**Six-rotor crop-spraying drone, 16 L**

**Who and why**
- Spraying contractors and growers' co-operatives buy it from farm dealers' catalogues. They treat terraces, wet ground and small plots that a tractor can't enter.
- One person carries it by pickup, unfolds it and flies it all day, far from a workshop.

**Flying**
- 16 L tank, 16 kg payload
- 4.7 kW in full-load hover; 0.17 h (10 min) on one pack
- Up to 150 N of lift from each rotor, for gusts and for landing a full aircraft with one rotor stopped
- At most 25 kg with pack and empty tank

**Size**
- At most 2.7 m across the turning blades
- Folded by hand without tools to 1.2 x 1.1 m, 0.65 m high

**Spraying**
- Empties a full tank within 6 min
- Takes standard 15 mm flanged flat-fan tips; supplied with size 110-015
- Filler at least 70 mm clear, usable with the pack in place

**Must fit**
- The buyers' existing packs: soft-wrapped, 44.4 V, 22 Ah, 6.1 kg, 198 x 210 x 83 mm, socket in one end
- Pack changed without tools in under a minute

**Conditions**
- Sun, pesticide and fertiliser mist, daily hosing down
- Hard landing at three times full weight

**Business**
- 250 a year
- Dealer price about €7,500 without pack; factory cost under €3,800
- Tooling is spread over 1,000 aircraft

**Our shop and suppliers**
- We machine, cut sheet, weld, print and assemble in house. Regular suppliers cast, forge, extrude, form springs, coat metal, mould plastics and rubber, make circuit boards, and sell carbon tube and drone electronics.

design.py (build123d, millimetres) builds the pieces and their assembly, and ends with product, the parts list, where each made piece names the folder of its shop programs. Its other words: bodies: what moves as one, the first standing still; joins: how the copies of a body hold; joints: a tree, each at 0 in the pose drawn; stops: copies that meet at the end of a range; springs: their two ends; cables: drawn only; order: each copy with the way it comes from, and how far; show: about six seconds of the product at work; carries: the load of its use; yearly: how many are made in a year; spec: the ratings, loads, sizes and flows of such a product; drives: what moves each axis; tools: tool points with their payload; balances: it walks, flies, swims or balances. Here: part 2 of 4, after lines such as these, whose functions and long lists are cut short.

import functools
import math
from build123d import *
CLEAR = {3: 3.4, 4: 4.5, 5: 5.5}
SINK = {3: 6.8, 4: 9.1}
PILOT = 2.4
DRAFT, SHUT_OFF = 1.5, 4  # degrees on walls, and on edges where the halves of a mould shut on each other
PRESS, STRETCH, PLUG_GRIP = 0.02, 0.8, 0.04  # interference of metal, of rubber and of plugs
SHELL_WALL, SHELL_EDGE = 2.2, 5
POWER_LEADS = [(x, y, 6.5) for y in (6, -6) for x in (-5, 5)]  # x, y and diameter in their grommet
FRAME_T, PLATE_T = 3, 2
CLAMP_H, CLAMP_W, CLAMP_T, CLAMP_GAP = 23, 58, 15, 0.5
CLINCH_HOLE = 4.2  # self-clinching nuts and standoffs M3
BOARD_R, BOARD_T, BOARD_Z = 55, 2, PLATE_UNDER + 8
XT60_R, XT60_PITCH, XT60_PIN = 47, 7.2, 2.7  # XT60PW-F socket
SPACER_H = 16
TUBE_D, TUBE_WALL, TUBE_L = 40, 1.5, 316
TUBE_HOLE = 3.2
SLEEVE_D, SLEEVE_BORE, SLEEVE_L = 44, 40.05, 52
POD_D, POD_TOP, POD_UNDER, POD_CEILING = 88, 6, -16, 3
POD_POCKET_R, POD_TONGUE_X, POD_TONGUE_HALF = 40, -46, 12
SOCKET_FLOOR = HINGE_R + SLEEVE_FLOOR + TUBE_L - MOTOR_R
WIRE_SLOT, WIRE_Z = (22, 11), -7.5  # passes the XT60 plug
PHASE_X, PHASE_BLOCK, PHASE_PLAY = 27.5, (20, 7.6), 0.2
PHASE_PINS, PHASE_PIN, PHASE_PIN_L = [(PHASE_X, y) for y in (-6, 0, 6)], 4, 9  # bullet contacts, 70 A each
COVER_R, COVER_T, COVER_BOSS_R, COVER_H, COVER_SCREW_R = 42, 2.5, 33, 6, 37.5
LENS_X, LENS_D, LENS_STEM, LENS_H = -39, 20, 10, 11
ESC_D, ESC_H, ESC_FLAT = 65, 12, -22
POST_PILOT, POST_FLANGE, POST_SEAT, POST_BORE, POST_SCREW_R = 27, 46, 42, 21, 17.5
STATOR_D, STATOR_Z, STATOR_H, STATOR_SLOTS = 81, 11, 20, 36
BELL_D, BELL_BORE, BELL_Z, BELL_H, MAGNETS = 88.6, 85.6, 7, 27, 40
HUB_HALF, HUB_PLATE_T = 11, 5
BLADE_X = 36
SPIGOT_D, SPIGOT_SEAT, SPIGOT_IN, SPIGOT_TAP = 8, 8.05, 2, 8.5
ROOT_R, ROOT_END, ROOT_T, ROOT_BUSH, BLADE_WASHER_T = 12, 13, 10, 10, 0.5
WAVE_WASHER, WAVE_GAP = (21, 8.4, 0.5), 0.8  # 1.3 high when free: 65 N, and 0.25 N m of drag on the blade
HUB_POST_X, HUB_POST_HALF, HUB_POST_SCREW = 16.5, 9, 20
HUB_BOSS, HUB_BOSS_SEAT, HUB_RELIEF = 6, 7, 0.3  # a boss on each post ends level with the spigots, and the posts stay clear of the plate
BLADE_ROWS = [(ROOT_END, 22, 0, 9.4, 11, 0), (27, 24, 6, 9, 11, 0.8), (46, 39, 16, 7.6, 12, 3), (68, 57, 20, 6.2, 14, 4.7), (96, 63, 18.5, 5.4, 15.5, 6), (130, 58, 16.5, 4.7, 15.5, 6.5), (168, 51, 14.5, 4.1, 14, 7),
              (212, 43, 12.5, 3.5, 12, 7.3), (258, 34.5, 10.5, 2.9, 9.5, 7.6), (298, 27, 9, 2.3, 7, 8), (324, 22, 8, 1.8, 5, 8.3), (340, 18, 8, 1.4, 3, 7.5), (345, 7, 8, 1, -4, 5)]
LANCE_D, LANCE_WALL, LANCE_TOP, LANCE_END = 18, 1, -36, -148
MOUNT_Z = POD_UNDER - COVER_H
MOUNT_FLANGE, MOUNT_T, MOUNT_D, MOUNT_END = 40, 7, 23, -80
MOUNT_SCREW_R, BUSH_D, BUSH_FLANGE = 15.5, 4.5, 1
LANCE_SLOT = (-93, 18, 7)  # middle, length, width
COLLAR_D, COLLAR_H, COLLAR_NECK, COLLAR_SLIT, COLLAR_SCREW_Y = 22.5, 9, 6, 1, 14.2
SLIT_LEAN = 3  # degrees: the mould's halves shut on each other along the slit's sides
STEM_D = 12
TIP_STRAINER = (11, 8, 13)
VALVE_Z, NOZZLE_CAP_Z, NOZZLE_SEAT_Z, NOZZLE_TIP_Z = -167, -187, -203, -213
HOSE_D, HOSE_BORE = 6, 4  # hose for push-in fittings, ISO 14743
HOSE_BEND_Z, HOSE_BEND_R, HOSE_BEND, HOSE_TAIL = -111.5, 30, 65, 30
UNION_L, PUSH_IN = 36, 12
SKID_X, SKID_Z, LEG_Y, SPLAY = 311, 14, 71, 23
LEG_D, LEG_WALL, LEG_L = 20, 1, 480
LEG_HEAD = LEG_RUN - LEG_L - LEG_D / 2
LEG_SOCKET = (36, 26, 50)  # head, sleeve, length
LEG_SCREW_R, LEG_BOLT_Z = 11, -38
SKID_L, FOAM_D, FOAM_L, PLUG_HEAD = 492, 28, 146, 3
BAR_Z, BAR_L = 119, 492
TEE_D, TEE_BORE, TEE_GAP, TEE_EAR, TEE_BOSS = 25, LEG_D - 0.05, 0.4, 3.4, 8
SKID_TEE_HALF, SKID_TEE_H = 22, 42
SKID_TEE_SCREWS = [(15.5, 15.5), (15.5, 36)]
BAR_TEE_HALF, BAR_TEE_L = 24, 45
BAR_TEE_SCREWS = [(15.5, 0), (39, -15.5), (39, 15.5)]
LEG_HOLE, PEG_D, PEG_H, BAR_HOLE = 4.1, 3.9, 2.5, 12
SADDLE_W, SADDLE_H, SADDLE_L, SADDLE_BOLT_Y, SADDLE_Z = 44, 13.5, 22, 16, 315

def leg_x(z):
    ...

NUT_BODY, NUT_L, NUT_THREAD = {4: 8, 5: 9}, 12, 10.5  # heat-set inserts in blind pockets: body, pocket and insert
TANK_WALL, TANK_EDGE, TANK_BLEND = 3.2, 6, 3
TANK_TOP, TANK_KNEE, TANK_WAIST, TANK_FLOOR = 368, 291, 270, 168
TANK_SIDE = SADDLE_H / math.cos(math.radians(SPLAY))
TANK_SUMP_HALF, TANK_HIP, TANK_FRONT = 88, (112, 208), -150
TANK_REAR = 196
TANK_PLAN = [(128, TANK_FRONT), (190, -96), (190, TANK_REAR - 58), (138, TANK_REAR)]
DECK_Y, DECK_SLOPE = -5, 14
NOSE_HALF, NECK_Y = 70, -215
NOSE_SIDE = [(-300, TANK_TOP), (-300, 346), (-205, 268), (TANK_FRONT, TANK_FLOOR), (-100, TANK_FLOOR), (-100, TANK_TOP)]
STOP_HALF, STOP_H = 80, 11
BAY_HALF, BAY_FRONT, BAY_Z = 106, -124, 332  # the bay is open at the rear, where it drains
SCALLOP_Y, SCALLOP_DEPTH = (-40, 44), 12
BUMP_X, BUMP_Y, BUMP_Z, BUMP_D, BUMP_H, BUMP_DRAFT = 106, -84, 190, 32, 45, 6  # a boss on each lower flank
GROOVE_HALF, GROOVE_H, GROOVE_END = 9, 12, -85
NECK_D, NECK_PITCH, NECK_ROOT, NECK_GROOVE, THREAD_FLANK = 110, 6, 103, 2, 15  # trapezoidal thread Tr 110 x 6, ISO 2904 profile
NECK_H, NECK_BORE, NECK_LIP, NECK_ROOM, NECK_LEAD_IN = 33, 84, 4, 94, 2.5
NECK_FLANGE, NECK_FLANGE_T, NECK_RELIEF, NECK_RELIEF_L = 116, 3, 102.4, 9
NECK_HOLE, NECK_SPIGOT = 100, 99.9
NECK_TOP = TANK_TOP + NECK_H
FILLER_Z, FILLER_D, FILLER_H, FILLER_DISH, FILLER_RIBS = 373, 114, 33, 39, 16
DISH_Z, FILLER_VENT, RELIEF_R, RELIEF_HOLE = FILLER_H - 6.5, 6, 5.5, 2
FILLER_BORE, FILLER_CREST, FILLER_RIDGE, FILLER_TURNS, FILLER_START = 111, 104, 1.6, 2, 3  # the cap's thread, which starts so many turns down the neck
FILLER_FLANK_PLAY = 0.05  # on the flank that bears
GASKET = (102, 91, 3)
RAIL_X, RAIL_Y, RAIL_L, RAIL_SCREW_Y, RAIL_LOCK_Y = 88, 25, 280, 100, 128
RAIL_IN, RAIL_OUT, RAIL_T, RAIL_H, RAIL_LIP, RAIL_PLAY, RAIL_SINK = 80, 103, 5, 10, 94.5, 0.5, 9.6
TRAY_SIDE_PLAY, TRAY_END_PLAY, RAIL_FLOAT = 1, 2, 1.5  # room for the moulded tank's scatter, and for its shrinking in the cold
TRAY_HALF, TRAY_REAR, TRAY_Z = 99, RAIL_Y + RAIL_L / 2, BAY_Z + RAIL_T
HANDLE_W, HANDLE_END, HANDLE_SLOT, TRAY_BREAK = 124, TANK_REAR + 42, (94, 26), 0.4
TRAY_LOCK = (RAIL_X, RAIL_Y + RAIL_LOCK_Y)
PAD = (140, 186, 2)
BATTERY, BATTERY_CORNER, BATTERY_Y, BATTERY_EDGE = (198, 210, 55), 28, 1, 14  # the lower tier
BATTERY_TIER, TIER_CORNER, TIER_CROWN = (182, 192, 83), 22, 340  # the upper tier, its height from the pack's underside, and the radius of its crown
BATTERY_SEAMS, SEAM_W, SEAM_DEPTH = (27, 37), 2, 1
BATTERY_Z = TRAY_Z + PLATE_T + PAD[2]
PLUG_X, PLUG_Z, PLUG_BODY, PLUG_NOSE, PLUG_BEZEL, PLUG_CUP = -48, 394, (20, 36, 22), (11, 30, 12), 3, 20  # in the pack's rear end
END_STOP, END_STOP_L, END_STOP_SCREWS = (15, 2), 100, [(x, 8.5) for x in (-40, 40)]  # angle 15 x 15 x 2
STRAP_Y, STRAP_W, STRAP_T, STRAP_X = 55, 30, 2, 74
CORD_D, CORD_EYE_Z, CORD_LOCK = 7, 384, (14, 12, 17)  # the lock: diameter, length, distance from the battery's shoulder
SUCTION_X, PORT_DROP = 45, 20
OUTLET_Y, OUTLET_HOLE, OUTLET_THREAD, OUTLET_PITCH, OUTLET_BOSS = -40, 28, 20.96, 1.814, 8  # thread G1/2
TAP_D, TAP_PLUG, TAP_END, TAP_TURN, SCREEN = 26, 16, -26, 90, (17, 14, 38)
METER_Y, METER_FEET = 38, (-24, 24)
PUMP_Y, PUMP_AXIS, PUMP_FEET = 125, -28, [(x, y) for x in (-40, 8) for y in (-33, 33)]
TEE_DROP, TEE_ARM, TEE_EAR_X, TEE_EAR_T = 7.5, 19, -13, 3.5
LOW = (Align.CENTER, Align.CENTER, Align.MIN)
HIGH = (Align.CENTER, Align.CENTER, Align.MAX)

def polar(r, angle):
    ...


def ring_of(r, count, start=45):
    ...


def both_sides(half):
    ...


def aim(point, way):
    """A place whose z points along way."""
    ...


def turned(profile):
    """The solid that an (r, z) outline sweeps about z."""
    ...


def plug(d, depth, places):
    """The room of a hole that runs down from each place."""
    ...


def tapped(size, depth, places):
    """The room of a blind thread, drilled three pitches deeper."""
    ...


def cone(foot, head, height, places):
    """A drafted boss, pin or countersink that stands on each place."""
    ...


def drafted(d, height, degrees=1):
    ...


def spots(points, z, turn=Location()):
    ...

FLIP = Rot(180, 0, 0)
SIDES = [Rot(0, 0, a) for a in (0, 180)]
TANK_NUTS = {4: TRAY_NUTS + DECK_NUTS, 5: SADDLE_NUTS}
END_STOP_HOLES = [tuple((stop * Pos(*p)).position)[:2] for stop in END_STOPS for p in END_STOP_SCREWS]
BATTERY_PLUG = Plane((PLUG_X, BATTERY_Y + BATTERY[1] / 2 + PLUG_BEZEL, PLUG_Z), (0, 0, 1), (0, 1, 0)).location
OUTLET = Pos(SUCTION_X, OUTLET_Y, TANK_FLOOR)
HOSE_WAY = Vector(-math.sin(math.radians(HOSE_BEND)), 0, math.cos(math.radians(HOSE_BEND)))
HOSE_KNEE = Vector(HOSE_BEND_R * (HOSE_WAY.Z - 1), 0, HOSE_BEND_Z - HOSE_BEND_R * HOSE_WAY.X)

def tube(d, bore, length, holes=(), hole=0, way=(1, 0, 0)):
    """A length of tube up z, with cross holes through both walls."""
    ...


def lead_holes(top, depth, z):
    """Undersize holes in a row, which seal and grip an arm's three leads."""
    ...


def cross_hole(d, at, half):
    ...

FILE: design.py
def make_hub_plate():
    with BuildPart() as plate:
        with BuildSketch():
            SlotCenterToCenter(2 * BLADE_X, 2 * HUB_HALF)
        extrude(amount=HUB_PLATE_T)
        pivots, posts = [(x, 0) for x in (-BLADE_X, BLADE_X)], [(x, 0) for x in (-HUB_POST_SCREW, HUB_POST_SCREW)]
        add(plug(CLEAR[4], HUB_PLATE_T, spots(pivots, HUB_PLATE_T)), mode=Mode.SUBTRACT)
        add(plug(SPIGOT_SEAT, SPIGOT_IN, spots(pivots, SPIGOT_IN)), mode=Mode.SUBTRACT)
        add(cone(SPIGOT_SEAT + 0.6, SPIGOT_SEAT, 0.3, spots(pivots, 0)), mode=Mode.SUBTRACT)
        add(cone(SINK[4], CLEAR[4], (SINK[4] - CLEAR[4]) / 2, spots(pivots, HUB_PLATE_T, FLIP)), mode=Mode.SUBTRACT)
        add(plug(CLEAR[3], HUB_PLATE_T, spots(posts, HUB_PLATE_T)), mode=Mode.SUBTRACT)
        add(plug(HUB_BOSS_SEAT, SPIGOT_IN, spots(posts, SPIGOT_IN)), mode=Mode.SUBTRACT)
    return plate.part


def aerofoil(x, chord, twist, thickness, y, z):
    """A cambered section; its leading edge faces +y."""
    camber = 0.03 * chord * min(twist / 8, 1)
    shape = [(1, 0.04), (0.8, 0.24), (0.55, 0.43), (0.3, 0.5), (0.12, 0.41), (0.03, 0.24)]
    points = [*shape, (0, 0), *[(s, -t) for s, t in reversed(shape)]]
    points = [Vector(0, -s * chord, t * thickness + 4 * camber * s * (1 - s)).rotate(Axis.X, twist) + Vector(x, y, z) for s, t in points]
    return Face(Wire([Edge.make_spline(points, parameters=list(range(len(points)))), Edge.make_line(points[-1], points[0])]))


def faired(rows):
    """Cuts each corner between the rows, so that no size overshoots or waves."""
    cut = [tuple(a + (b - a) * share for a, b in zip(first, second)) for first, second in zip(rows, rows[1:]) for share in (0.25, 0.75)]
    return [rows[0], *cut, rows[-1]]


@functools.cache
def make_ccw_blade():
    """The blade is coned, so that its pull offsets part of the thrust's bending, and its tip is turned down. The bushed eye has 140 mm2 beside its hole: 73 MPa at top speed, 31 in hover."""
    sections = [aerofoil(*row) for row in faired(faired(BLADE_ROWS))]
    with BuildPart() as blade:
        loft(sections)
        with BuildSketch():
            Circle(ROOT_R)
            with Locations((ROOT_END / 2, 0)):
                Rectangle(ROOT_END, 2 * ROOT_R)
            Circle(ROOT_BUSH / 2, mode=Mode.SUBTRACT)
        extrude(amount=ROOT_T / 2, both=True)
    return blade.part


def make_cw_blade():
    return mirror(make_ccw_blade(), about=Plane.XZ)


def make_blade_bush():  # moulded into the root
    return Pos(0, 0, 0.1 - ROOT_T / 2) * tube(ROOT_BUSH, SPIGOT_D + 0.06, ROOT_T - 0.2)


def make_wave_washer():
    """Bowed as it sits, with its back against the hub plate."""
    d, bore, t = WAVE_WASHER
    half, sag = d / 2 + 0.1, WAVE_GAP - t
    with BuildPart() as washer:
        with BuildSketch(Plane.YZ):
            with BuildLine():
                for z in (0, t):
                    ThreePointArc((-half, z), (0, z + sag), (half, z))
                for y in (-half, half):
                    Line((y, 0), (y, t))
            make_face()
        extrude(amount=d, both=True)
        with BuildSketch(Plane.XY.offset(-t)):
            Circle(d / 2)
            Circle(bore / 2, mode=Mode.SUBTRACT)
        extrude(amount=WAVE_GAP + 2 * t, mode=Mode.INTERSECT)
    return washer.part


def make_stator():
    """Its windings end in a terminal block, which keys it in the pod's floor; the controller plugs onto the three pins as the cover goes on."""
    drop = POD_UNDER + ESC_H - STATOR_Z
    blank = turned([(POST_SEAT / 2, 0), (STATOR_D / 2, 0), (STATOR_D / 2, STATOR_H), (POST_SEAT / 2, STATOR_H), (POST_SEAT / 2, STATOR_H - 0.5)])
    with BuildPart() as stator:
        add(blank)
        with BuildSketch(Plane.XY.offset(-3)):
            with PolarLocations(32.5, STATOR_SLOTS):
                Rectangle(12, 4)
        extrude(amount=STATOR_H + 6)
        with BuildSketch():
            with PolarLocations(STATOR_D / 2, STATOR_SLOTS, 180 / STATOR_SLOTS):
                Rectangle(3, 1.5)
        extrude(amount=STATOR_H, mode=Mode.SUBTRACT)
        with BuildSketch():
            with Locations((PHASE_X, 0)):
                SlotOverall(*PHASE_BLOCK, rotation=90)
        extrude(amount=drop + PHASE_PLAY)
        add(plug(PHASE_PIN, PHASE_PIN_L, spots(PHASE_PINS, drop + PHASE_PLAY)))
    return stator.part


def make_magnet_ring():
    yoke = tube(BELL_D, BELL_BORE, BELL_H)
    with BuildPart() as ring:
        add(yoke)
        with BuildSketch(Plane.XY.offset(STATOR_Z - BELL_Z)):
            with PolarLocations(BELL_BORE / 2 - 0.8, MAGNETS):
                Rectangle(2, 5)
        extrude(amount=STATOR_H)
    return ring.part


def make_cable_bush():
    length, flange = POD_TONGUE_X - SOCKET_FLOOR, 0.8
    with BuildPart() as bush:
        for grow, depth in ((2 * flange, flange), (STRETCH / 2, -length)):
            with BuildSketch():
                SlotOverall(*[size + grow for size in WIRE_SLOT])
            extrude(amount=depth)
        add(lead_holes(flange, flange + length, 0), mode=Mode.SUBTRACT)
    return bush.part


def make_motor_controller():
    with BuildPart() as controller:
        with BuildSketch():
            Circle(ESC_D / 2)
            with Locations((ESC_FLAT - 20, 0)):
                Rectangle(40, ESC_D, mode=Mode.SUBTRACT)
        extrude(amount=ESC_H)
        add(plug(PHASE_PIN - PLUG_GRIP, PHASE_PIN_L, spots(PHASE_PINS, ESC_H)), mode=Mode.SUBTRACT)
    return controller.part


def make_navigation_light():
    r = LENS_D / 2
    return turned([(0, COVER_T), (LENS_STEM / 2 - 0.03, COVER_T), (LENS_STEM / 2 - 0.03, 0), (r - 1, 0), (r - 1, -4), (r, -4), (r, 2 - LENS_H), (r - 3, -LENS_H), (0, -LENS_H)])


# ================================================================ Lance and nozzle
def make_lance_mount():
    """A rubber root that lets the lance give way; z = 0 on the pod's cover."""
    seat, end = LANCE_TOP - MOUNT_Z, MOUNT_END - MOUNT_Z
    blank = turned([(7, 0), (MOUNT_FLANGE / 2, 0), (MOUNT_FLANGE / 2, 1 - MOUNT_T), (MOUNT_FLANGE / 2 - 1, -MOUNT_T), (MOUNT_D / 2 + 0.5, -MOUNT_T), (MOUNT_D / 2 - 0.3, end), (LANCE_D / 2 + 0.5, end),
                    (LANCE_D / 2 + 0.02, end + 1), (LANCE_D / 2 + 0.02, seat), (7, seat)])
    with BuildPart() as mount:
        add(blank)
        add(plug(BUSH_D, MOUNT_T, spots(ring_of(MOUNT_SCREW_R, 4), 0)), mode=Mode.SUBTRACT)
    return mount.part


def make_mount_bush():
    """The screw tightens on it, and its flange squeezes the rubber by a seventh."""
    return turned([(1.6, 0), (BUSH_D / 2, 0), (BUSH_D / 2, BUSH_FLANGE - MOUNT_T), (3.3, BUSH_FLANGE - MOUNT_T), (3.3, -MOUNT_T), (1.6, -MOUNT_T)])


def make_lance_tube():
    blank = tube(LANCE_D, LANCE_D - 2 * LANCE_WALL, LANCE_TOP - LANCE_END)
    with BuildPart() as lance:
        add(blank)
        with BuildSketch(Plane.YZ):
            with Locations((0, LANCE_SLOT[0] - LANCE_END)):
                SlotOverall(*LANCE_SLOT[1:], rotation=90)
        extrude(amount=-LANCE_D, mode=Mode.SUBTRACT)
    return lance.part


COLLAR_EAR, COLLAR_BORE, COLLAR_GRIP = 3.5, LANCE_D + 0.05, STEM_D - 0.08  # the stem is gripped first, so that one screw closes on both


def collar_blank():
    """A slit collar that grips lance and nozzle stem; z = 0 at the lance's end."""
    r, neck = COLLAR_D / 2, STEM_D / 2 + 2.5
    ring = turned([(COLLAR_BORE / 2, COLLAR_H), (r, COLLAR_H), (r - 0.2, -2.2), (neck, -2.2), (neck - 0.1, -COLLAR_NECK), (COLLAR_GRIP / 2, -COLLAR_NECK), (COLLAR_GRIP / 2, 0), (COLLAR_BORE / 2, 0)])
    with BuildPart() as collar:
        with BuildSketch(Plane.XY.offset(COLLAR_H)):
            with Locations((0, COLLAR_SCREW_Y - 0.5)):
                RectangleRounded(2 * COLLAR_EAR, 8.6, 1)
        extrude(amount=-COLLAR_H, taper=0.6)
        add(ring)
        with BuildSketch(Plane.XY.offset(-COLLAR_NECK)):
            with Locations((0, 12)):
                Rectangle(COLLAR_SLIT, 20)
        extrude(amount=COLLAR_H + COLLAR_NECK, taper=-SLIT_LEAN, mode=Mode.SUBTRACT)
    return collar.part


COLLAR_SCREW, COLLAR_NUT = [aim((way * COLLAR_EAR, COLLAR_SCREW_Y, COLLAR_H / 2), (way, 0, 0)) for way in (1, -1)]


def make_nozzle_collar():
    blank = collar_blank()
    with BuildPart() as collar:
        add(blank)
        add(plug(CLEAR[3], 2 * COLLAR_EAR, [COLLAR_SCREW]), mode=Mode.SUBTRACT)
    return collar.part


def make_nozzle_body():
    """Its stem is a push-in socket for the hose, and the tip's strainer lies in its mouth."""
    shoulder, top, (chamber, _, depth) = LANCE_END - COLLAR_NECK, LANCE_END + PUSH_IN, TIP_STRAINER
    socket = [(1.4, LANCE_END), (HOSE_D / 2, LANCE_END), (HOSE_D / 2, top), (STEM_D / 2 - 0.5, top), (STEM_D / 2, top - 0.5)]
    barrel = turned([*socket, (STEM_D / 2, shoulder), (7.5, shoulder), (7.5, NOZZLE_CAP_Z + 2), (9.5, NOZZLE_CAP_Z + 1), (9.5, NOZZLE_SEAT_Z),
                     (chamber / 2, NOZZLE_SEAT_Z), (chamber / 2, NOZZLE_SEAT_Z + depth), (1.4, NOZZLE_SEAT_Z + depth)])
    valve = turned([(0, 3), (7, 3), (7, 8), (12, 9), (13, 10), (13, 20), (11, 23), (7, 24), (6.5, 32), (5, 34), (2, 34), (2, 32), (0, 32)])
    side = aim((0, 0, VALVE_Z), (1, 0, 0))
    with BuildPart() as body:
        add([barrel, side * valve])
        with BuildSketch(Plane(side).offset(10)):
            with PolarLocations(13, 6, 30):
                Rectangle(4, 3)
        extrude(amount=11)
    return body.part


def make_nozzle_cap():
    """A quarter-turn cap that clamps a standard flanged tip at any angle."""
    end = NOZZLE_TIP_Z + 4
    cup = turned([(9.5, NOZZLE_CAP_Z), (13.5, NOZZLE_CAP_Z), (13.5, NOZZLE_CAP_Z - 9), (12, NOZZLE_SEAT_Z - 1), (9, end), (5.6, end), (5.6, NOZZLE_SEAT_Z - 2), (9.5, NOZZLE_SEAT_Z - 2)])
    with BuildPart() as cap:
        add(cup)
        with BuildSketch(Plane.YZ):
            wing = [(11, NOZZLE_CAP_Z - 2), (16, NOZZLE_CAP_Z - 3), (18.5, end + 4), (17, end + 2.5), (9.8, end + 2.5)]
            Polygon(*wing, align=None)
            mirror(about=Plane.YZ)
        extrude(amount=1.5, both=True)
    return cap.part


def make_nozzle_tip():
    blank = turned([(1.4, NOZZLE_SEAT_Z), (7.5, NOZZLE_SEAT_Z), (7.5, NOZZLE_SEAT_Z - 2), (5.5, NOZZLE_SEAT_Z - 2), (5.5, NOZZLE_TIP_Z + 1.5), (4, NOZZLE_TIP_Z), (0.5, NOZZLE_TIP_Z), (0.5, NOZZLE_TIP_Z + 2.5), (1.4, NOZZLE_TIP_Z + 4)])
    with BuildPart() as tip:
        add(blank)
        with BuildSketch(Plane.XZ):
            Polygon((-0.9, NOZZLE_TIP_Z), (0.9, NOZZLE_TIP_Z), (0, NOZZLE_TIP_Z + 2), align=None)
        extrude(amount=6, both=True, mode=Mode.SUBTRACT)
    return tip.part


def make_lance_hose():
    with BuildPart() as hose:
        with BuildLine() as path:
            Line((0, 0, LANCE_END), (0, 0, HOSE_BEND_Z))
            TangentArc((0, 0, HOSE_BEND_Z), HOSE_KNEE, tangent=(0, 0, 1))
            Line(HOSE_KNEE, HOSE_KNEE + HOSE_WAY * HOSE_TAIL)
        with BuildSketch(Plane.XY.offset(LANCE_END)):
            Circle(HOSE_D / 2)
            Circle(HOSE_BORE / 2, mode=Mode.SUBTRACT)
        sweep(path=path.line)
    return hose.part


COLLET_L = 3


def make_hose_union():
    half = [(HOSE_BORE / 2, PUSH_IN), (HOSE_D / 2, PUSH_IN), (HOSE_D / 2, COLLET_L), (6.3, COLLET_L), (6.3, PUSH_IN + 1), (4.6, PUSH_IN + 3)]
    return turned([*half, *[(r, UNION_L - z) for r, z in reversed(half)]])


def make_collet(d):
    """The blue release ring of a push-in fitting."""
    return turned([(d / 2, 0), (d / 2 + 2.6, 0), (d / 2 + 2.6, 2), (d / 2 + 1, 2), (d / 2 + 1, COLLET_L), (d / 2, COLLET_L)])


def make_hose_tee(branch):
    """A push-in tee for 8 mm hose along y; the branch points along x, and the ear lies against the shell."""
    end = TEE_ARM - COLLET_L
    with BuildPart() as tee:
        Cylinder(7.2, 2 * end, rotation=(90, 0, 0))
        add(plug(branch + 6 if branch < 8 else 14, end, [aim((end, 0, 0), (1, 0, 0))]))
        with BuildSketch(Plane.XY.offset(TEE_DROP)):
            with Locations((TEE_EAR_X / 2 - 1, 0)):
                SlotCenterToCenter(-TEE_EAR_X - 2, 8)
            with Locations((TEE_EAR_X, 0)):
                Circle(1.6, mode=Mode.SUBTRACT)
        extrude(amount=-TEE_EAR_T)
        mouths = [aim((0, y * end, 0), (0, y, 0)) for y in (-1, 1)]
        add([*plug(8, 8, mouths), *plug(5.5, end, mouths)], mode=Mode.SUBTRACT)
        add([*plug(branch, 8, [aim((end, 0, 0), (1, 0, 0))]), *plug(branch - 2 if branch < 8 else 5, end, [aim((end, 0, 0), (1, 0, 0))])], mode=Mode.SUBTRACT)
    return tee.part


def make_cable_tie():
    drop = (TUBE_D + HOSE_D) / 2
    with BuildPart() as tie:
        with BuildSketch(Plane.YZ):
            for grow, mode in ((1.1, Mode.ADD), (0, Mode.SUBTRACT)):
                big, small = TUBE_D / 2 + grow, HOSE_D / 2 + 0.2 + grow
                lean = math.degrees(math.asin((big - small) / drop))
                a, b = polar(big, -lean), polar(small, -lean)
                Circle(big, mode=mode)
                Polygon(*both_sides([a, (b[0], b[1] - drop)]), align=None, mode=mode)
                with Locations((0, -drop)):
                    Circle(small, mode=mode)
            with Locations((0, -drop - HOSE_D / 2 - 2.5)):
                Rectangle(6, 4)
        extrude(amount=2, both=True)
    return tie.part


# ================================================================ Landing gear
LEG_SOCKET_TOP, LEG_SOCKET_THREAD = 9, 10.5
LEG_SOCKET_OUTSIDE = [(LEG_SOCKET[1] / 2 - 0.5, -LEG_SOCKET[2]), (LEG_SOCKET[1] / 2, 0.5 - LEG_SOCKET[2]), (LEG_SOCKET[1] / 2, -LEG_HEAD - 3), (LEG_SOCKET[0] / 2, 2 - LEG_HEAD), (LEG_SOCKET[0] / 2, LEG_SOCKET_TOP)]
LEG_SOCKET_INSIDE = [(LEG_D / 2 + 0.05, -LEG_HEAD), (LEG_D / 2 + 0.05, 0.5 - LEG_SOCKET[2]), (LEG_D / 2 + 0.55, -LEG_SOCKET[2])]
LEG_SOCKET_TAPS = [Rot(0, SPLAY, 0) * Pos(*p) for p in ring_of(LEG_SCREW_R, 3, 0)]


def make_leg_socket():
    """z runs up the leg; the slanted head lies against the bottom plate."""
    blank = turned([*LEG_SOCKET_OUTSIDE, (0, LEG_SOCKET_TOP), (0, -LEG_HEAD), *LEG_SOCKET_INSIDE])
    with BuildPart() as socket:
        add(blank)
        split(bisect_by=Plane(Rot(0, SPLAY, 0)), keep=Keep.BOTTOM)
        add(tapped(4, LEG_SOCKET_THREAD, LEG_SOCKET_TAPS), mode=Mode.SUBTRACT)
        add(cross_hole(LEG_HOLE, (0, LEG_BOLT_Z), LEG_SOCKET[1]), mode=Mode.SUBTRACT)
    return socket.part


LEG_HOLES = ((BAR_Z - SKID_Z) / math.cos(math.radians(SPLAY)) - LEG_D / 2, LEG_L + LEG_HEAD + LEG_BOLT_Z)
BAR_HOLES = (BAR_HOLE, BAR_L - BAR_HOLE)


def make_leg():
    return tube(LEG_D, LEG_D - 2 * LEG_WALL, LEG_L, LEG_HOLES, LEG_HOLE, (0, 1, 0))


def make_skid():
    return tube(LEG_D, LEG_D - 2 * LEG_WALL, SKID_L)


def make_crossbar():
    return tube(LEG_D, LEG_D - 2 * LEG_WALL, BAR_L, BAR_HOLES, LEG_HOLE)


def make_skid_sleeve():
    return tube(FOAM_D, LEG_D - STRETCH, FOAM_L)


def make_skid_plug():
    bore = LEG_D / 2 - LEG_WALL + 0.04
    return turned([(0, PLUG_HEAD), (LEG_D / 2 - 0.6, PLUG_HEAD), (LEG_D / 2 - 0.1, PLUG_HEAD - 0.5), (LEG_D / 2 - 0.1, 0), (bore, 0), (bore, -11), (bore - 1, -12), (bore - 2, -12), (bore - 2, 0), (0, 0)])


def barrel(d, start, end):
    """A cylinder between two points of the parting plane."""
    a, b = Vector(*start), Vector(*end)
    way = (b - a).normalized()
    return Solid.make_cylinder(d / 2, (b - a).length, Plane(a, x_dir=(0, 0, -1), z_dir=way))


def tee_half(runs, ears, bosses):
    """Half of a moulded tube tee, above its parting plane. runs: (start, end, open at the start too); ears take screw heads, bosses the threads."""
    with BuildPart() as half:
        for start, end, through in runs:
            with BuildPart() as run:
                add(barrel(TEE_D, start, end))
                way = (Vector(*end) - Vector(*start)).normalized()
                for point, out in ((end, way), (start, -way))[:1 + through]:
                    split(bisect_by=Plane(Vector(*point), z_dir=out + Vector(0, 0, math.tan(math.radians(DRAFT)))), keep=Keep.BOTTOM)
        for (x, y), root in (*ears, *bosses):
            with BuildSketch():
                SlotCenterPoint(((x + root[0]) / 2, (y + root[1]) / 2), (x, y), 8)
            extrude(amount=TEE_EAR, taper=DRAFT)
        add(cone(6.8, 6.4, TEE_BOSS, spots([p for p, _ in bosses], 0)))
        split(bisect_by=Plane.XY.offset(TEE_GAP))
        add([barrel(TEE_BORE, start, end) for start, end, _ in runs], mode=Mode.SUBTRACT)
        add(plug(3.1, TEE_EAR, spots([p for p, _ in ears], TEE_EAR)), mode=Mode.SUBTRACT)
        add(plug(PILOT, TEE_BOSS, spots([p for p, _ in bosses], TEE_BOSS)), mode=Mode.SUBTRACT)
    return half.part


SKID_TEE_RUNS = [((-SKID_TEE_HALF, 0), (SKID_TEE_HALF, 0), True), ((0, 0), (0, SKID_TEE_H), False)]
BAR_TEE_RUNS = [(polar(-BAR_TEE_HALF, 90 - SPLAY), polar(BAR_TEE_HALF, 90 - SPLAY), True), ((0, 0), (BAR_TEE_L, 0), False)]


def make_skid_tee():
    ears = [((x, y), (x - 5, y - 5 * (y < 20))) for x, y in SKID_TEE_SCREWS]
    return tee_half(SKID_TEE_RUNS, ears, [((-x, y), (-u, v)) for (x, y), (u, v) in ears])


def bar_tee_well():
    return cone(6, 6.4, 10, [Pos(*BAR_TEE_SCREWS[0], TEE_EAR)])


def bar_tee(threaded):
    """The middle screw passes between leg and crossbar, through a boss; a peg in each tube takes the pull of a landing."""
    middle, ears = BAR_TEE_SCREWS[0], [((x, y), (x, y * 0.6)) for x, y in BAR_TEE_SCREWS[1:]]
    shell = tee_half(BAR_TEE_RUNS, *(([], ears) if threaded else (ears, [])))
    place = [Pos(*middle, TEE_GAP)]
    with BuildPart() as half:
        add(shell)
        add(cone(PEG_D - 0.1, PEG_D, PEG_H + 0.5, spots([(0, 0), (leg_x(BAR_Z) - BAR_L / 2 + BAR_HOLE, 0)], TEE_BORE / 2 - PEG_H)))
        if threaded:
            add(cone(6.4, 6.8, 10.4, place))
            add(plug(PILOT, 9, [place[0] * FLIP]), mode=Mode.SUBTRACT)
        else:
            add(cone(8.4, 8.8, 10.4, place))
            add(bar_tee_well(), mode=Mode.SUBTRACT)
            add(plug(3.1, TEE_EAR, [Pos(*middle, TEE_EAR)]), mode=Mode.SUBTRACT)
    return half.part


def make_bar_tee_base():
    return bar_tee(True)


def make_bar_tee_cap():
    return mirror(bar_tee(False), about=Plane.XY)


def saddle_section():
    with BuildSketch() as section:
        with Locations((0, (SADDLE_H + CLAMP_GAP) / 2)):
            Rectangle(SADDLE_W, SADDLE_H - CLAMP_GAP)
        fillet(section.vertices(), 1)
        Circle(LEG_D / 2, mode=Mode.SUBTRACT)
    return section.face()


def make_tank_saddle():
    """Half of the clamp that holds the tank to a leg: the leg runs along z."""
    section = saddle_section()
    with BuildPart() as saddle:
        extrude(section, SADDLE_L / 2, both=True)
        add(plug(CLEAR[5], SADDLE_H, [aim((x, SADDLE_H, 0), (0, 1, 0)) for x in (-SADDLE_BOLT_Y, SADDLE_BOLT_Y)]), mode=Mode.SUBTRACT)
    return saddle.part


# ================================================================ Tank
def view(plane, points, inset):
    """One outline of the tank, drawn right through it."""
    with BuildPart() as prism:
        with BuildSketch(plane):
            Polygon(*points, align=None)
            if inset:
                offset(amount=-inset, kind=Kind.INTERSECTION)
        extrude(amount=450, both=True)
    return prism.part


def creases(solid):
    """The hollow and the raised edges of a solid."""
    sides, hollow, raised = {}, [], []
    for face in solid.faces():
        for edge in face.edges():
            sides.setdefault(edge, []).append(face)
    for edge, faces in sides.items():
        point = edge @ 0.5
        first, second = faces[0].normal_at(point), faces[-1].normal_at(point)
        if first.dot(second) < 0.999:
            (hollow if solid.is_inside(point + (first - second).normalized() * 0.2) else raised).append(edge)
    return hollow, raised

@functools.cache
def tank_form(inset):
    """The tank as a solid; its upper sides run parallel to the legs."""
    half, high = leg_x(TANK_KNEE) - TANK_SIDE, TANK_TOP + 50
    front = view(Plane.XZ, both_sides([(TANK_SUMP_HALF, TANK_FLOOR), TANK_HIP, (half, TANK_WAIST), (half, TANK_KNEE), (leg_x(TANK_TOP) - TANK_SIDE, TANK_TOP)]), inset)
    plan = view(Plane.XY, both_sides(TANK_PLAN), inset)
    rear = TANK_FLOOR + (TANK_REAR - DECK_Y) * math.tan(math.radians(DECK_SLOPE))
    side = view(Plane.YZ, [(TANK_FRONT, high), (TANK_FRONT, TANK_WAIST - 12), (TANK_FRONT + 18, TANK_FLOOR), (DECK_Y, TANK_FLOOR), (TANK_REAR, rear), (TANK_REAR, high)], inset)
    stop = view(Plane.XZ, both_sides([(STOP_HALF + 16, TANK_TOP - 10), (STOP_HALF, TANK_TOP + STOP_H)]), inset) & view(Plane.XY, both_sides([(120, TANK_FRONT), (120, -100)]), inset)
    nose_side = view(Plane.YZ, NOSE_SIDE, inset)
    groove = view(Plane.XZ, both_sides([(GROOVE_HALF + 8, TANK_FLOOR - GROOVE_H), (GROOVE_HALF, TANK_FLOOR + GROOVE_H)]), -inset)
    groove &= view(Plane.YZ, [(NECK_Y, TANK_FLOOR - 20), (GROOVE_END + 20, TANK_FLOOR - 20), (GROOVE_END - 20, TANK_FLOOR + 20), (NECK_Y, TANK_FLOOR + 20)], -inset)
    (start, end), dip = SCALLOP_Y, TANK_TOP - SCALLOP_DEPTH
    scallop = view(Plane.YZ, [(start, dip), (end, dip), (end + 2 * SCALLOP_DEPTH, TANK_TOP + SCALLOP_DEPTH), (start - 2 * SCALLOP_DEPTH, TANK_TOP + SCALLOP_DEPTH)], -inset)
    with BuildPart() as nose:
        with BuildSketch():
            with Locations((0, NECK_Y + 50)):
                SlotCenterToCenter(100, 2 * (NOSE_HALF - inset), rotation=90)
        extrude(amount=high)
        add(nose_side, mode=Mode.INTERSECT)
    with BuildPart() as bump:
        add(cone(BUMP_D - 2 * inset, drafted(BUMP_D - 2 * inset, BUMP_H, BUMP_DRAFT), BUMP_H, [Pos(0, 0, BUMP_Z + inset)]))
        fillet(bump.edges().group_by(Axis.Z)[0], TANK_EDGE - inset)
    with BuildPart() as form:
        add(front)
        add(plan, mode=Mode.INTERSECT)
        add(side, mode=Mode.INTERSECT)
        add([nose.part, stop])
        add(groove, mode=Mode.SUBTRACT)
        add(scallop, mode=Mode.SUBTRACT)
        with BuildSketch(Plane.XY.offset(BAY_Z - inset)):
            with Locations((0, BAY_FRONT - inset)):
                Rectangle(2 * (BAY_HALF + inset), 2 * TANK_REAR, align=(Align.CENTER, Align.MIN))
        extrude(amount=high - BAY_Z, taper=-2, mode=Mode.SUBTRACT)
        fillet(creases(form.solid())[0], TANK_BLEND + inset)
        fillet(creases(form.solid())[1], TANK_EDGE - inset)
        add([Pos(0, BUMP_Y) * side * Pos(-BUMP_X, 0) * bump.part for side in SIDES])
        fillet(form.edges(Select.NEW), TANK_BLEND + inset)
    return form.part


def nut_pockets():
    return [pocket for size, places in TANK_NUTS.items() for pocket in plug(NUT_BODY[size], NUT_L, places)]


def nut_boss(size):
    """The wall runs on over each insert, so that no fastener opens the tank."""
    with BuildPart() as boss:
        Cylinder(NUT_BODY[size] / 2 + TANK_WALL, NUT_L + TANK_WALL, align=HIGH)
        fillet(boss.edges().group_by(Axis.Z)[0], TANK_WALL)
    return boss.part


@functools.cache
def tank_room():
    return tank_form(TANK_WALL).cut(*[place * nut_boss(size) for size, places in TANK_NUTS.items() for place in places])


@functools.cache
def make_tank():
    outside, inside = tank_form(0), tank_room()
    with BuildPart() as tank:
        add(outside)
        add([inside, *nut_pockets()], mode=Mode.SUBTRACT)
        depth = TANK_WALL + 1
        add([*plug(NECK_HOLE, depth, [Pos(0, NECK_Y, TANK_TOP)]), *plug(OUTLET_HOLE, depth, [OUTLET * FLIP])], mode=Mode.SUBTRACT)
    return tank.part


THREAD_FOOT = NECK_FLANGE_T + NECK_RELIEF_L
NECK_OUTSIDE = [(NECK_RELIEF / 2, NECK_H), (NECK_D / 2, NECK_H - NECK_LEAD_IN), (NECK_D / 2, THREAD_FOOT + NECK_LEAD_IN), (NECK_RELIEF / 2, THREAD_FOOT), (NECK_RELIEF / 2, NECK_FLANGE_T)]
NECK_RIM = [(NECK_FLANGE / 2 - 1, NECK_FLANGE_T), (NECK_FLANGE / 2, NECK_FLANGE_T - 1), (NECK_FLANGE / 2, 0)]
NECK_PILOT = [(NECK_SPIGOT / 2, 0), (NECK_SPIGOT / 2, 0.8 - TANK_WALL), (NECK_SPIGOT / 2 - 0.8, -TANK_WALL)]
NECK_INSIDE = [(NECK_ROOM / 2, -TANK_WALL), (NECK_ROOM / 2, NECK_H - NECK_LIP), (NECK_BORE / 2, NECK_H - NECK_LIP), (NECK_BORE / 2, NECK_H - 0.5), (NECK_BORE / 2 + 0.5, NECK_H)]


def filler_helix(d, width, z, turns):
    """Turns of the filler's right-hand thread, upward from z: a trapezium that is so wide at diameter d, and widens outward."""
    depth = (FILLER_BORE + 1 - d) / 2
    wide = width + 2 * depth * math.tan(math.radians(THREAD_FLANK))
    section = Face(Wire.make_polygon([(d / 2, 0, -width / 2), (d / 2 + depth, 0, -wide / 2), (d / 2 + depth, 0, wide / 2), (d / 2, 0, width / 2)]))
    half_turn = Solid.sweep(section, Edge.make_helix(NECK_PITCH, NECK_PITCH / 2, d / 2), is_frenet=True)
    return [Pos(0, 0, z + k * NECK_PITCH / 2) * Rot(0, 0, 180 * k) * half_turn for k in range(2 * turns)]


def make_filler_neck():  # a two-part mould can't let go of the thread, so the neck is turned, and spin-welded to the tank
    """z = 0 on the tank's top. Its spigot centres it in the tank's opening, and its faced rim carries the strainer and seats the gasket."""
    blank = Rot(0, 0, 45) * turned(NECK_OUTSIDE + NECK_RIM + NECK_PILOT + NECK_INSIDE)
    turns = math.ceil((NECK_H - THREAD_FOOT) / NECK_PITCH)
    with BuildPart() as neck:
        add(blank)
        for groove in filler_helix(NECK_ROOT, NECK_GROOVE, NECK_H - turns * NECK_PITCH, turns + 1):
            add(groove, mode=Mode.SUBTRACT)
    return neck.part


FILLER_CEILING = NECK_TOP + 0.8 * GASKET[2] - FILLER_Z
DISH_UNDER = FILLER_CEILING - 6.5


def make_filler_cap():
    """Screwed down, its thread bears on its upper flank and squeezes the gasket by a fifth. The gasket is stretched over an undercut spigot, and comes off with the cap.
    Four holes lead the tank's pressure under the relief valve."""
    r, spigot, free = FILLER_D / 2, GASKET[1] / 2, FILLER_BORE / 2
    play = NECK_GROOVE + (FILLER_CREST - NECK_ROOT) * math.tan(math.radians(THREAD_FLANK)) - FILLER_RIDGE
    ridge = filler_helix(FILLER_CREST, FILLER_RIDGE, NECK_TOP - FILLER_Z - FILLER_START * NECK_PITCH + play / 2 - FILLER_FLANK_PLAY, FILLER_TURNS)
    roof = [(0, DISH_UNDER), (FILLER_DISH - 4, DISH_UNDER), (FILLER_DISH + 0.5, FILLER_CEILING - 1.2), (spigot + STRETCH, FILLER_CEILING - 1.2), (spigot, FILLER_CEILING), (NECK_D / 2 - 1, FILLER_CEILING)]
    skirt = [(free, FILLER_CEILING - 3), (free, 1), (free + 0.6, 0)]
    blank = Rot(0, 0, 180 / FILLER_RIBS) * turned([*roof, *skirt, (r + 2, 0), (r + 1.9, 2.5), (r + 0.2, 3.5), (r - 0.1, FILLER_H - 3), (r - 1.2, FILLER_H - 1), (r - 3.2, FILLER_H), (FILLER_DISH + 1, FILLER_H), (FILLER_DISH - 4.5, DISH_Z), (0, DISH_Z)])
    with BuildPart() as cap:
        add(blank)
        with BuildSketch(Plane.XY.offset(2)):
            with PolarLocations(r + 0.4, FILLER_RIBS):
                Rectangle(2.4, 3.2)
        extrude(amount=20, taper=1.2)
        add(ridge)
        add([*plug(FILLER_VENT, FILLER_H, [Pos(0, 0, FILLER_H)]), *plug(RELIEF_HOLE, FILLER_H, spots(ring_of(RELIEF_R, 4), FILLER_H))], mode=Mode.SUBTRACT)
    return cap.part


def make_vent_valve():
    """Its duckbill lets air in as the pump draws, its umbrella lifts off the cap's relief holes to let off pressure, and neither lets liquid out."""
    stem, rim, under = FILLER_VENT / 2 + 0.2, RELIEF_R + RELIEF_HOLE + 0.5, DISH_UNDER
    return turned([(1.5, DISH_Z + 1.4), (4, DISH_Z + 1.4), (rim, DISH_Z + 0.4), (rim, DISH_Z), (stem, DISH_Z), (stem, under), (stem + 0.6, under), (stem - 0.6, under - 2), (1.2, under - 7), (0.3, under - 7), (1.5, under - 2)])


def make_filler_gasket():
    return tube(*GASKET)


def make_strainer():
    """The basket's frame; the gauze over its windows is left out"""
    r = NECK_BORE / 2 - 0.5
    basket = turned([(r - 1, 1), (r + 3.5, 1), (r + 3.5, 0), (r, 0), (r - 8, -45), (0, -45), (0, -44), (r - 9, -44)])
    with BuildPart() as strainer:
        add(basket)
        add(plug(8, 2, spots([(0, 0), *ring_of(12, 6), *ring_of(25, 12)], -43.5)), mode=Mode.SUBTRACT)
    return strainer.part


RAIL_SECTION = [(x - RAIL_X, z) for x, z in [(RAIL_IN, 0), (RAIL_OUT, 0), (RAIL_OUT, RAIL_H), (RAIL_LIP, RAIL_H), (RAIL_LIP, RAIL_T + PLATE_T + RAIL_PLAY),
                                             (TRAY_HALF + TRAY_SIDE_PLAY, RAIL_T + PLATE_T + RAIL_PLAY), (TRAY_HALF + TRAY_SIDE_PLAY, RAIL_T), (RAIL_IN, RAIL_T)]]
RAIL_SCREWS, RAIL_LOCKS = [[aim((0, RAIL_T, way * z), (0, 1, 0)) for way in (-1, 1)] for z in (RAIL_SCREW_Y, RAIL_LOCK_Y)]


def make_tray_rail():
    """Runs along z. The tray slides on it under its lip, clear of the bay's wet floor. One screw locates it, and the other sits in a slot."""
    (fixed, floating), sink = RAIL_SCREWS, (RAIL_SINK - CLEAR[4]) / 2
    with BuildPart() as rail:
        with BuildSketch():
            Polygon(*RAIL_SECTION, align=None)
        extrude(amount=RAIL_L / 2, both=True)
        add(plug(CLEAR[4], RAIL_T, [fixed, *RAIL_LOCKS]), mode=Mode.SUBTRACT)
        add(cone(RAIL_SINK, CLEAR[4], sink, [fixed * FLIP]), mode=Mode.SUBTRACT)
        for width, depth, taper in ((CLEAR[4], RAIL_T, 0), (RAIL_SINK, sink, 45)):
            with BuildSketch(Plane(floating.position, (0, 0, 1), (0, -1, 0))):
                SlotCenterToCenter(2 * RAIL_FLOAT, width)
            extrude(amount=depth, taper=taper, mode=Mode.SUBTRACT)
    return rail.part


def make_battery_tray():
    """The battery is strapped to it on the bench; it is carried by its handle and slides in level from behind."""
    with BuildPart() as tray:
        with BuildSketch() as plan:
            Polygon(*both_sides([(TRAY_HALF - 3, BAY_FRONT + TRAY_END_PLAY), (TRAY_HALF, BAY_FRONT + 20), (TRAY_HALF, TRAY_REAR), (HANDLE_W / 2, TRAY_REAR + 20), (HANDLE_W / 2, HANDLE_END)]), align=None)
            fillet(plan.vertices(), 8)
            with Locations((0, HANDLE_END - 10 - HANDLE_SLOT[1] / 2)):
                SlotOverall(*HANDLE_SLOT, mode=Mode.SUBTRACT)
            for points, d in (([TRAY_LOCK], CLEAR[4]), (END_STOP_HOLES, CLEAR[3])):
                with Locations(*points):
                    Circle(d / 2, mode=Mode.SUBTRACT)
            for way in (-1, 1):
                with Locations((way * (STRAP_X + STRAP_T / 2), STRAP_Y)):
                    SlotOverall(STRAP_W + 6, STRAP_T + 2, rotation=90, mode=Mode.SUBTRACT)
                with Locations(*[(way * 36, y) for y in range(-77, 78, 22)]):
                    SlotOverall(54, 10, rotation=way * 20, mode=Mode.SUBTRACT)
        extrude(amount=PLATE_T)
        handled = [wire for face in tray.faces().filter_by(Plane.XY) for wire in face.wires().sort_by(SortBy.LENGTH)[-2:]]  # the outline and the handle's slot
        chamfer([edge for wire in handled for edge in wire.edges()], TRAY_BREAK)
    return tray.part


def make_battery_stop():
    """An angle across each end of the battery: it runs along x, and its foot points along y."""
    leg, wall = END_STOP
    with BuildPart() as stop:
        with BuildSketch(Plane.YZ):
            Polygon((0, 0), (leg, 0), (leg, wall), (wall, wall), (wall, leg), (0, leg), align=None)
        extrude(amount=END_STOP_L / 2, both=True)
        add(plug(CLEAR[3], wall, spots(END_STOP_SCREWS, wall)), mode=Mode.SUBTRACT)
    return stop.part


def make_battery_pad():
    with BuildPart() as pad:
        with BuildSketch():
            RectangleRounded(*PAD[:2], 8)
        extrude(amount=PAD[2])
    return pad.part


def make_stop_pad():
    """Faces a battery stop, so that the soft pack meets no metal."""
    with BuildPart() as pad:
        with BuildSketch():
            RectangleRounded(END_STOP_L, END_STOP[0], 1)
        extrude(amount=PAD[2])
    return pad.part


def make_battery():
    """A soft pack: two tiers of pouch cells in a padded wrap, the upper one narrower and crowned. Its socket lies in the rear end."""
    foot = Plane((0, BATTERY_Y, BATTERY_Z), (1, 0, 0), (0, 0, 1))
    with BuildPart() as tier:
        with BuildSketch(foot.offset(BATTERY[2] / 2)):
            RectangleRounded(*BATTERY_TIER[:2], TIER_CORNER)
        extrude(amount=BATTERY_TIER[2])
        with Locations(foot.offset(BATTERY_TIER[2] - TIER_CROWN)):
            Cylinder(TIER_CROWN, BATTERY[1], rotation=(90, 0, 0), mode=Mode.INTERSECT)
        fillet(tier.faces().sort_by(Axis.Z)[-1].edges(), BATTERY_EDGE)
    with BuildPart() as battery:
        with BuildSketch(foot):
            RectangleRounded(*BATTERY[:2], BATTERY_CORNER)
        extrude(amount=BATTERY[2])
        fillet(battery.edges().filter_by(Plane.XY), BATTERY_EDGE)
        with BuildSketch(*[foot.offset(z) for z in BATTERY_SEAMS]):
            Rectangle(*[size + 2 * SEAM_DEPTH for size in BATTERY[:2]])
            RectangleRounded(*[size - 2 * SEAM_DEPTH for size in BATTERY[:2]], BATTERY_CORNER - SEAM_DEPTH, mode=Mode.SUBTRACT)
        extrude(amount=SEAM_W, mode=Mode.SUBTRACT)
        add(tier.part)
        with BuildSketch(Plane(BATTERY_PLUG)):
            RectangleRounded(*[size + 2 * PLUG_BEZEL for size in PLUG_BODY[:2]], 6)
        extrude(amount=-PLUG_BODY[2])
        with Locations(BATTERY_PLUG):
            Box(*PLUG_NOSE, align=HIGH, mode=Mode.SUBTRACT)
    return battery.part


def battery_rounds(grow):
    """The rounds of the battery's section that a strap or cord lies on, from right to left, as (x, z, radius): foot, step, shoulder, crown and so on."""
    x, reach = BATTERY[0] / 2 - BATTERY_EDGE, BATTERY_TIER[0] / 2 - BATTERY_EDGE
    centre = BATTERY_Z + BATTERY_TIER[2] - TIER_CROWN
    side = [(x, BATTERY_Z + BATTERY_EDGE), (x, BATTERY_Z + BATTERY[2] - BATTERY_EDGE), (reach, centre + math.sqrt((TIER_CROWN - BATTERY_EDGE) ** 2 - reach ** 2))]
    rounds = [(x, z, BATTERY_EDGE + grow) for x, z in both_sides(side)]
    return [*rounds[:3], (0, centre, TIER_CROWN + grow), *rounds[3:]]


def taut(start, rounds, end):
    """The lines and arcs of a band that is drawn tight from start to end, counter-clockwise over the rounds."""
    stations, edges, arrive = [(*start, 0), *rounds, (*end, 0)], [], None
    for (x, y, r), (u, v, s) in zip(stations, stations[1:]):
        leave = math.degrees(math.atan2(v - y, u - x) - math.acos(round((r - s) / math.dist((x, y), (u, v)), 9)))
        if r:
            edges.append(Edge.make_three_point_arc(*[Vector(x, y) + polar(r, arrive + (leave - arrive) % 360 * share) for share in (0, 0.5, 1)]))
        ends = Vector(x, y) + polar(r, leave), Vector(u, v) + polar(s, leave)
        if (ends[1] - ends[0]).length > 0.01:
            edges.append(Edge.make_line(*ends))
        arrive = leave
    return edges


def make_battery_plug():
    """Its four leads run down bores in its back to the solder cups of its two poles."""
    with BuildPart() as part:
        Box(*PLUG_BODY, align=LOW)
        fillet(part.edges().filter_by(Axis.Z), 4)
        Box(PLUG_NOSE[0] + PLUG_GRIP, PLUG_NOSE[1] + PLUG_GRIP, PLUG_NOSE[2], align=HIGH)
        for x, y, d in POWER_LEADS:
            add(plug(d, PLUG_CUP, [Pos(x, y, PLUG_BODY[2])]), mode=Mode.SUBTRACT)
    return part.part


def make_battery_strap():
    """Round the battery, down through the tray's two slots and under the tray, between the rails."""
    loops = [Face(Wire(taut((0, BATTERY_Z - grow), battery_rounds(grow), (0, BATTERY_Z - grow)))) for grow in (STRAP_T, 0)]
    with BuildPart() as strap:
        with BuildSketch(Plane.XZ):
            for loop, grow, mode in zip(loops, (STRAP_T, 0), (Mode.ADD, Mode.SUBTRACT)):
                add(loop, mode=mode)
                with Locations((0, BATTERY_Z)):
                    RectangleRounded(2 * (STRAP_X + grow), 2 * (BATTERY_Z - TRAY_Z + grow), 0.5 + grow, mode=mode)
        extrude(amount=STRAP_W / 2, both=True)
    return strap.part


def make_battery_cord():
    """An elastic cord from front leg to front leg, over the battery's crown; each end is an eye round its leg, and a lock on the left sets its length."""
    eye_r, (lock_d, lock_l, lock_at) = (LEG_D + CORD_D) / 2, CORD_LOCK
    eye = Pos(leg_x(CORD_EYE_Z), 0, CORD_EYE_Z) * Rot(0, -SPLAY, 0)
    start = (eye * Pos(-eye_r - 1, 0, 0)).position
    path = [Plane.XZ * edge for edge in taut((start.X, start.Z), battery_rounds(CORD_D / 2)[2:-2], (-start.X, start.Z))]
    with BuildPart() as crimp:
        Cylinder(LEG_D / 2 + 1.5, 10)
        with Locations((-eye_r - 1, 0, 0)):
            Box(9, 10, 10)
        Cylinder(LEG_D / 2, 10, mode=Mode.SUBTRACT)
    with BuildPart() as lock:
        Cylinder(lock_d / 2, lock_l)
        fillet(lock.edges().filter_by(GeomType.CIRCLE), 2)
    with BuildPart() as cord:
        with BuildSketch(Plane(start, (0, 1, 0), path[0] % 0)):
            Circle(CORD_D / 2)
        sweep(path=Wire(path))
        add([side * eye * crimp.part for side in SIDES])
        add(aim(path[-1] @ 0, path[-1] % 0) * Pos(0, 0, lock_at) * lock.part)
    return cord.part


def make_outlet_boss():
    r, spigot = OUTLET_THREAD / 2, OUTLET_HOLE / 2
    return turned([(r, TANK_WALL), (spigot, TANK_WALL), (spigot, 0), (spigot + 6, 0), (spigot + 6, -3), (spigot + 1, -3), (spigot + 1, -OUTLET_BOSS), (r, -OUTLET_BOSS)])


TAP_PORT, TAP_SEAT = aim((0, 24, 3 - PORT_DROP), (0, 1, 0)), -OUTLET_BOSS - 2


def make_tank_outlet():
    """The body of a three-way tap: its port along y feeds the pump, its spout along -x drains the tank. It unscrews with the sump screen."""
    spout = Rot(0, 0, TAP_TURN) * TAP_PORT
    with BuildPart() as body:
        with Locations((0, 0, -OUTLET_BOSS)):
            Cylinder(OUTLET_THREAD / 2, OUTLET_BOSS + 2, align=LOW)
            Cylinder(TAP_D / 2, -TAP_END - OUTLET_BOSS, align=HIGH)
        add([*plug(16, 24, [TAP_PORT]), *plug(11, 24, [spout])])
        add([*plug(10, 12, [TAP_PORT]), *plug(7, 24, [TAP_PORT, spout]), *plug(8, 2 - TAP_SEAT, [Pos(0, 0, 2)]), *plug(TAP_PLUG, TAP_SEAT - TAP_END, [Pos(0, 0, TAP_SEAT)])], mode=Mode.SUBTRACT)
    return body.part


def make_tap_plug():
    """Its handle points the way that the liquid leaves; turned away from the spout, it shuts the tank."""
    with BuildPart() as cock:
        with BuildSketch(Plane.XY.offset(TAP_END - 0.1)):
            Circle(TAP_PLUG / 2 + 1)
            SlotCenterPoint((0, 10), (0, 20), 8)
        extrude(amount=-4)
        add(plug(TAP_PLUG - 0.06, TAP_SEAT - TAP_END + 0.1, [Pos(0, 0, TAP_SEAT - 0.03)]))
        add([*plug(7, 24, [TAP_PORT]), *plug(8, 11, [Pos(0, 0, TAP_SEAT)])], mode=Mode.SUBTRACT)
    return cock.part


def make_sump_screen():
    """The thimble's frame; the gauze over its windows is left out"""
    d, bore, height = SCREEN
    blank = turned([(bore / 2, 0), (d / 2, 0), (d / 2, height), (0, height), (0, height - 2), (bore / 2, height - 2)])
    with BuildPart() as screen:
        add(blank)
        with Locations((0, 0, 1)), PolarLocations(d / 2, 4):
            Box(6, 8, height - 5, align=LOW, mode=Mode.SUBTRACT)
    return screen.part


FOOT_T, METER_HALF, PUMP_HALF = 3, 24, 42


def make_flow_meter():
    mouths = [aim((0, y * METER_HALF, -PORT_DROP), (0, y, 0)) for y in (-1, 1)]
    with BuildPart() as meter:
        with BuildSketch():
            SlotCenterToCenter(METER_FEET[1] - METER_FEET[0], 12)
            with Locations(*[(x, 0) for x in METER_FEET]):
                Circle(CLEAR[4] / 2, mode=Mode.SUBTRACT)
        extrude(amount=-FOOT_T)
        Cylinder(15, PORT_DROP + 10, align=HIGH)
        add(plug(16, METER_HALF, mouths))
        add([*plug(10, 10, mouths), *plug(7, METER_HALF, mouths)], mode=Mode.SUBTRACT)
    return meter.part


PUMP_ROTOR = (40, -56, -8)  # diameter, from, to


def pump_axis(x):
    return aim((x, 0, PUMP_AXIS), (1, 0, 0))


def make_pump_case():
    """The boss on its head holds the bypass valve, which leads the liquid back to the inlet if nozzles block."""
    mouths = [aim((SUCTION_X, y * PUMP_HALF, -PORT_DROP), (0, y, 0)) for y in (-1, 1)]
    d, start, end = PUMP_ROTOR
    with BuildPart() as case:
        with BuildSketch():
            with Locations((sum(x for x, _ in PUMP_FEET) / 4, 0)):
                RectangleRounded(62, 78, 6)
            with Locations(*PUMP_FEET):
                Circle(CLEAR[4] / 2, mode=Mode.SUBTRACT)
        extrude(amount=-FOOT_T)
        add(plug(52, 84, [pump_axis(20)]))
        with BuildSketch(Plane.YZ.offset(16)):
            with Locations((0, PUMP_AXIS)):
                RectangleRounded(56, 54, 12)
        extrude(amount=44)
        add([*plug(16, PUMP_HALF, mouths), *plug(22, 14, [pump_axis(72)])])
        add([*plug(10, 10, mouths), *plug(7, PUMP_HALF, mouths)], mode=Mode.SUBTRACT)
        add([*plug(d + 1, end - start + 0.2, [pump_axis(end + 0.1)]), *plug(6.05, end - start + 30, [pump_axis(end + 20)])], mode=Mode.SUBTRACT)
    return case.part


def make_pump_rotor():
    d, start, end = PUMP_ROTOR
    return turned([(0, start - 7), (3, start - 7), (3, start), (d / 2, start), (d / 2, end), (3, end), (3, end + 19), (0, end + 19)])


# ================================================================ Standard parts and bought modules
def make_screw(size, length, head="cap"):
    """ISO 4762 cap, ISO 7380 button or ISO 10642 countersunk screw."""
    r = size / 2
    cap, button, sunk = {3: 2.75, 4: 3.5, 5: 4.25}[size], 0.95 * size, 1.12 * size
    outline, top = {"cap": ([(cap, 0), (cap, 0.9 * size), (cap - 0.1 * size, size)], size),
                    "button": ([(button, 0), (button, 0.08 * size), (0.75 * size, 0.35 * size), (0.4 * size, 0.55 * size)], 0.55 * size),
                    "sunk": ([(sunk, 0)], 0)}[head]
    blank = turned([(0, -length), (r - 0.1 * size, -length), (r, 0.1 * size - length), (r, r - sunk if head == "sunk" else 0), *outline, (0, top)])
    with BuildPart() as screw:
        add(blank)
        with BuildSketch(Plane.XY.offset(top)):
            RegularPolygon((0.4 if head == "cap" else 0.31) * size, 6, major_radius=False)
        extrude(amount=-0.4 * size, mode=Mode.SUBTRACT)
    return screw.part


def make_tapping_screw(length):
    blank = turned([(0, -length), (0.3, -length), (1.45, 2.3 - length), (1.45, 0), (2.75, 0), (2.75, 1.4), (1.8, 2.4), (0, 2.4)])
    with BuildPart() as screw:
        add(blank)
        with BuildSketch(Plane.XY.offset(2.4)):
            Rectangle(3, 0.7)
            Rectangle(0.7, 3)
        extrude(amount=-1.3, mode=Mode.SUBTRACT)
    return screw.part


def make_lock_nut(size):
    flats, body, height = {3: (5.5, 2.4, 4), 4: (7, 3.2, 5)}[size]
    with BuildPart() as nut:
        with BuildSketch():
            RegularPolygon(flats / 2, 6, major_radius=False)
        extrude(amount=body)
        add(cone(flats - 0.3, flats - 1.2, height - body, [Pos(0, 0, body)]))
        add(plug(size, height, [Pos(0, 0, height)]), mode=Mode.SUBTRACT)
    return nut.part


def make_press_nut():
    return turned([(1.5, -0.9), (CLINCH_HOLE / 2, -0.9), (CLINCH_HOLE / 2, 0), (3.15, 0), (3.15, 1.5), (1.5, 1.5)])


def make_pin(d, length):
    return turned([(0, 0), (0.4 * d, 0), (d / 2, 0.1 * d), (d / 2, length - 0.1 * d), (0.4 * d, length), (0, length)])


def make_tank_nut(size):
    """An insert, flush with the tank's skin; its knurl and barbs, 0.4 over the pocket, are left out"""
    r, body = size / 2, NUT_BODY[size] / 2
    return turned([(r, 0), (body, 0), (body, -NUT_THREAD), (r, -NUT_THREAD)])


def make_thumb_screw():
    """DIN 464 M4 x 16."""
    return turned([(0, -16), (1.6, -16), (2, -15.6), (2, 0), (4, 0), (4, 6), (7.6, 6), (8, 6.4), (8, 9.1), (7.6, 9.5), (0, 9.5)])


def make_blind_rivet():
    shank, grip = TUBE_HOLE / 2, (SLEEVE_D - TUBE_D) / 2 + TUBE_WALL + 0.1
    return turned([(0.9, 0.9), (2, 0.8), (3.2, 0.3), (3.2, 0), (shank, 0), (shank, -grip), (shank + 0.7, -grip - 0.2), (shank + 0.5, -grip - 1.8), (0.9, -grip - 2.2)])


def make_hex_spacer():
    with BuildPart() as spacer:
        with BuildSketch():
            RegularPolygon(2.5, 6, major_radius=False)
        extrude(amount=SPACER_H)
        Cylinder(1.5, 7, align=HIGH)
        add(plug(3, 8, [Pos(0, 0, SPACER_H)]), mode=Mode.SUBTRACT)
    return spacer.part


def make_grommet(hole, leads):
    """A split grommet that closes round its leads, pierced undersize to seal and grip each; the slits are left out"""
    neck, rim, top = hole / 2, hole / 2 + 2, SHELL_WALL + 1.5
    blank = turned([(0, -1.5), (rim, -1.5), (rim, 0), (neck, 0), (neck, SHELL_WALL), (rim, SHELL_WALL), (rim, top), (0, top)])
    with BuildPart() as grommet:
        add(blank)
        for x, y, d in leads:
            add(plug(0.9 * d, top + 1.5, [Pos(x, y, top)]), mode=Mode.SUBTRACT)
    return grommet.part


def keyed(width, height):
    """The outline of an XT plug, with its minus side chamfered so that it goes in one way only."""
    w, h, c = width / 2, height / 2, height / 3
    return Face(Wire.make_polygon([(w, -h), (w, h), (c - w, h), (-w, h - c), (-w, c - h), (c - w, -h)]))


XT60 = (15.5, 8.2, 7.7)  # width, height, length of the nose
XT60_PLUG_X, XT60_PLUG_L = 7.65, 16


def make_xt60_socket():
    """XT60PW-F; origin between its pins on the board's face, mouth toward +x."""
    w, h, nose = XT60
    with BuildPart() as socket:
        extrude(Plane.YZ.offset(-2) * Pos(0, h / 2) * keyed(w, h), XT60_PLUG_X + 2, dir=(1, 0, 0))
        extrude(Plane.YZ.offset(XT60_PLUG_X) * Pos(0, h / 2) * keyed(w - 2, h - 2), nose, dir=(1, 0, 0))
        add(plug(XT60_PIN - 0.2, BOARD_T + 1, [Pos(0, y * XT60_PITCH / 2, 0) for y in (-1, 1)]))
    return socket.part


def make_xt60_plug():
    w, h, nose = XT60
    with BuildPart() as part:
        extrude(Plane.YZ * Pos(0, h / 2) * keyed(w, h), XT60_PLUG_L, dir=(1, 0, 0))
        extrude(Plane.YZ * Pos(0, h / 2) * keyed(w - 2 - PLUG_GRIP, h - 2 - PLUG_GRIP), nose, dir=(1, 0, 0), mode=Mode.SUBTRACT)
    return part.part


XT30_PLUG_Z, XT30_PLUG_L = 4, 12
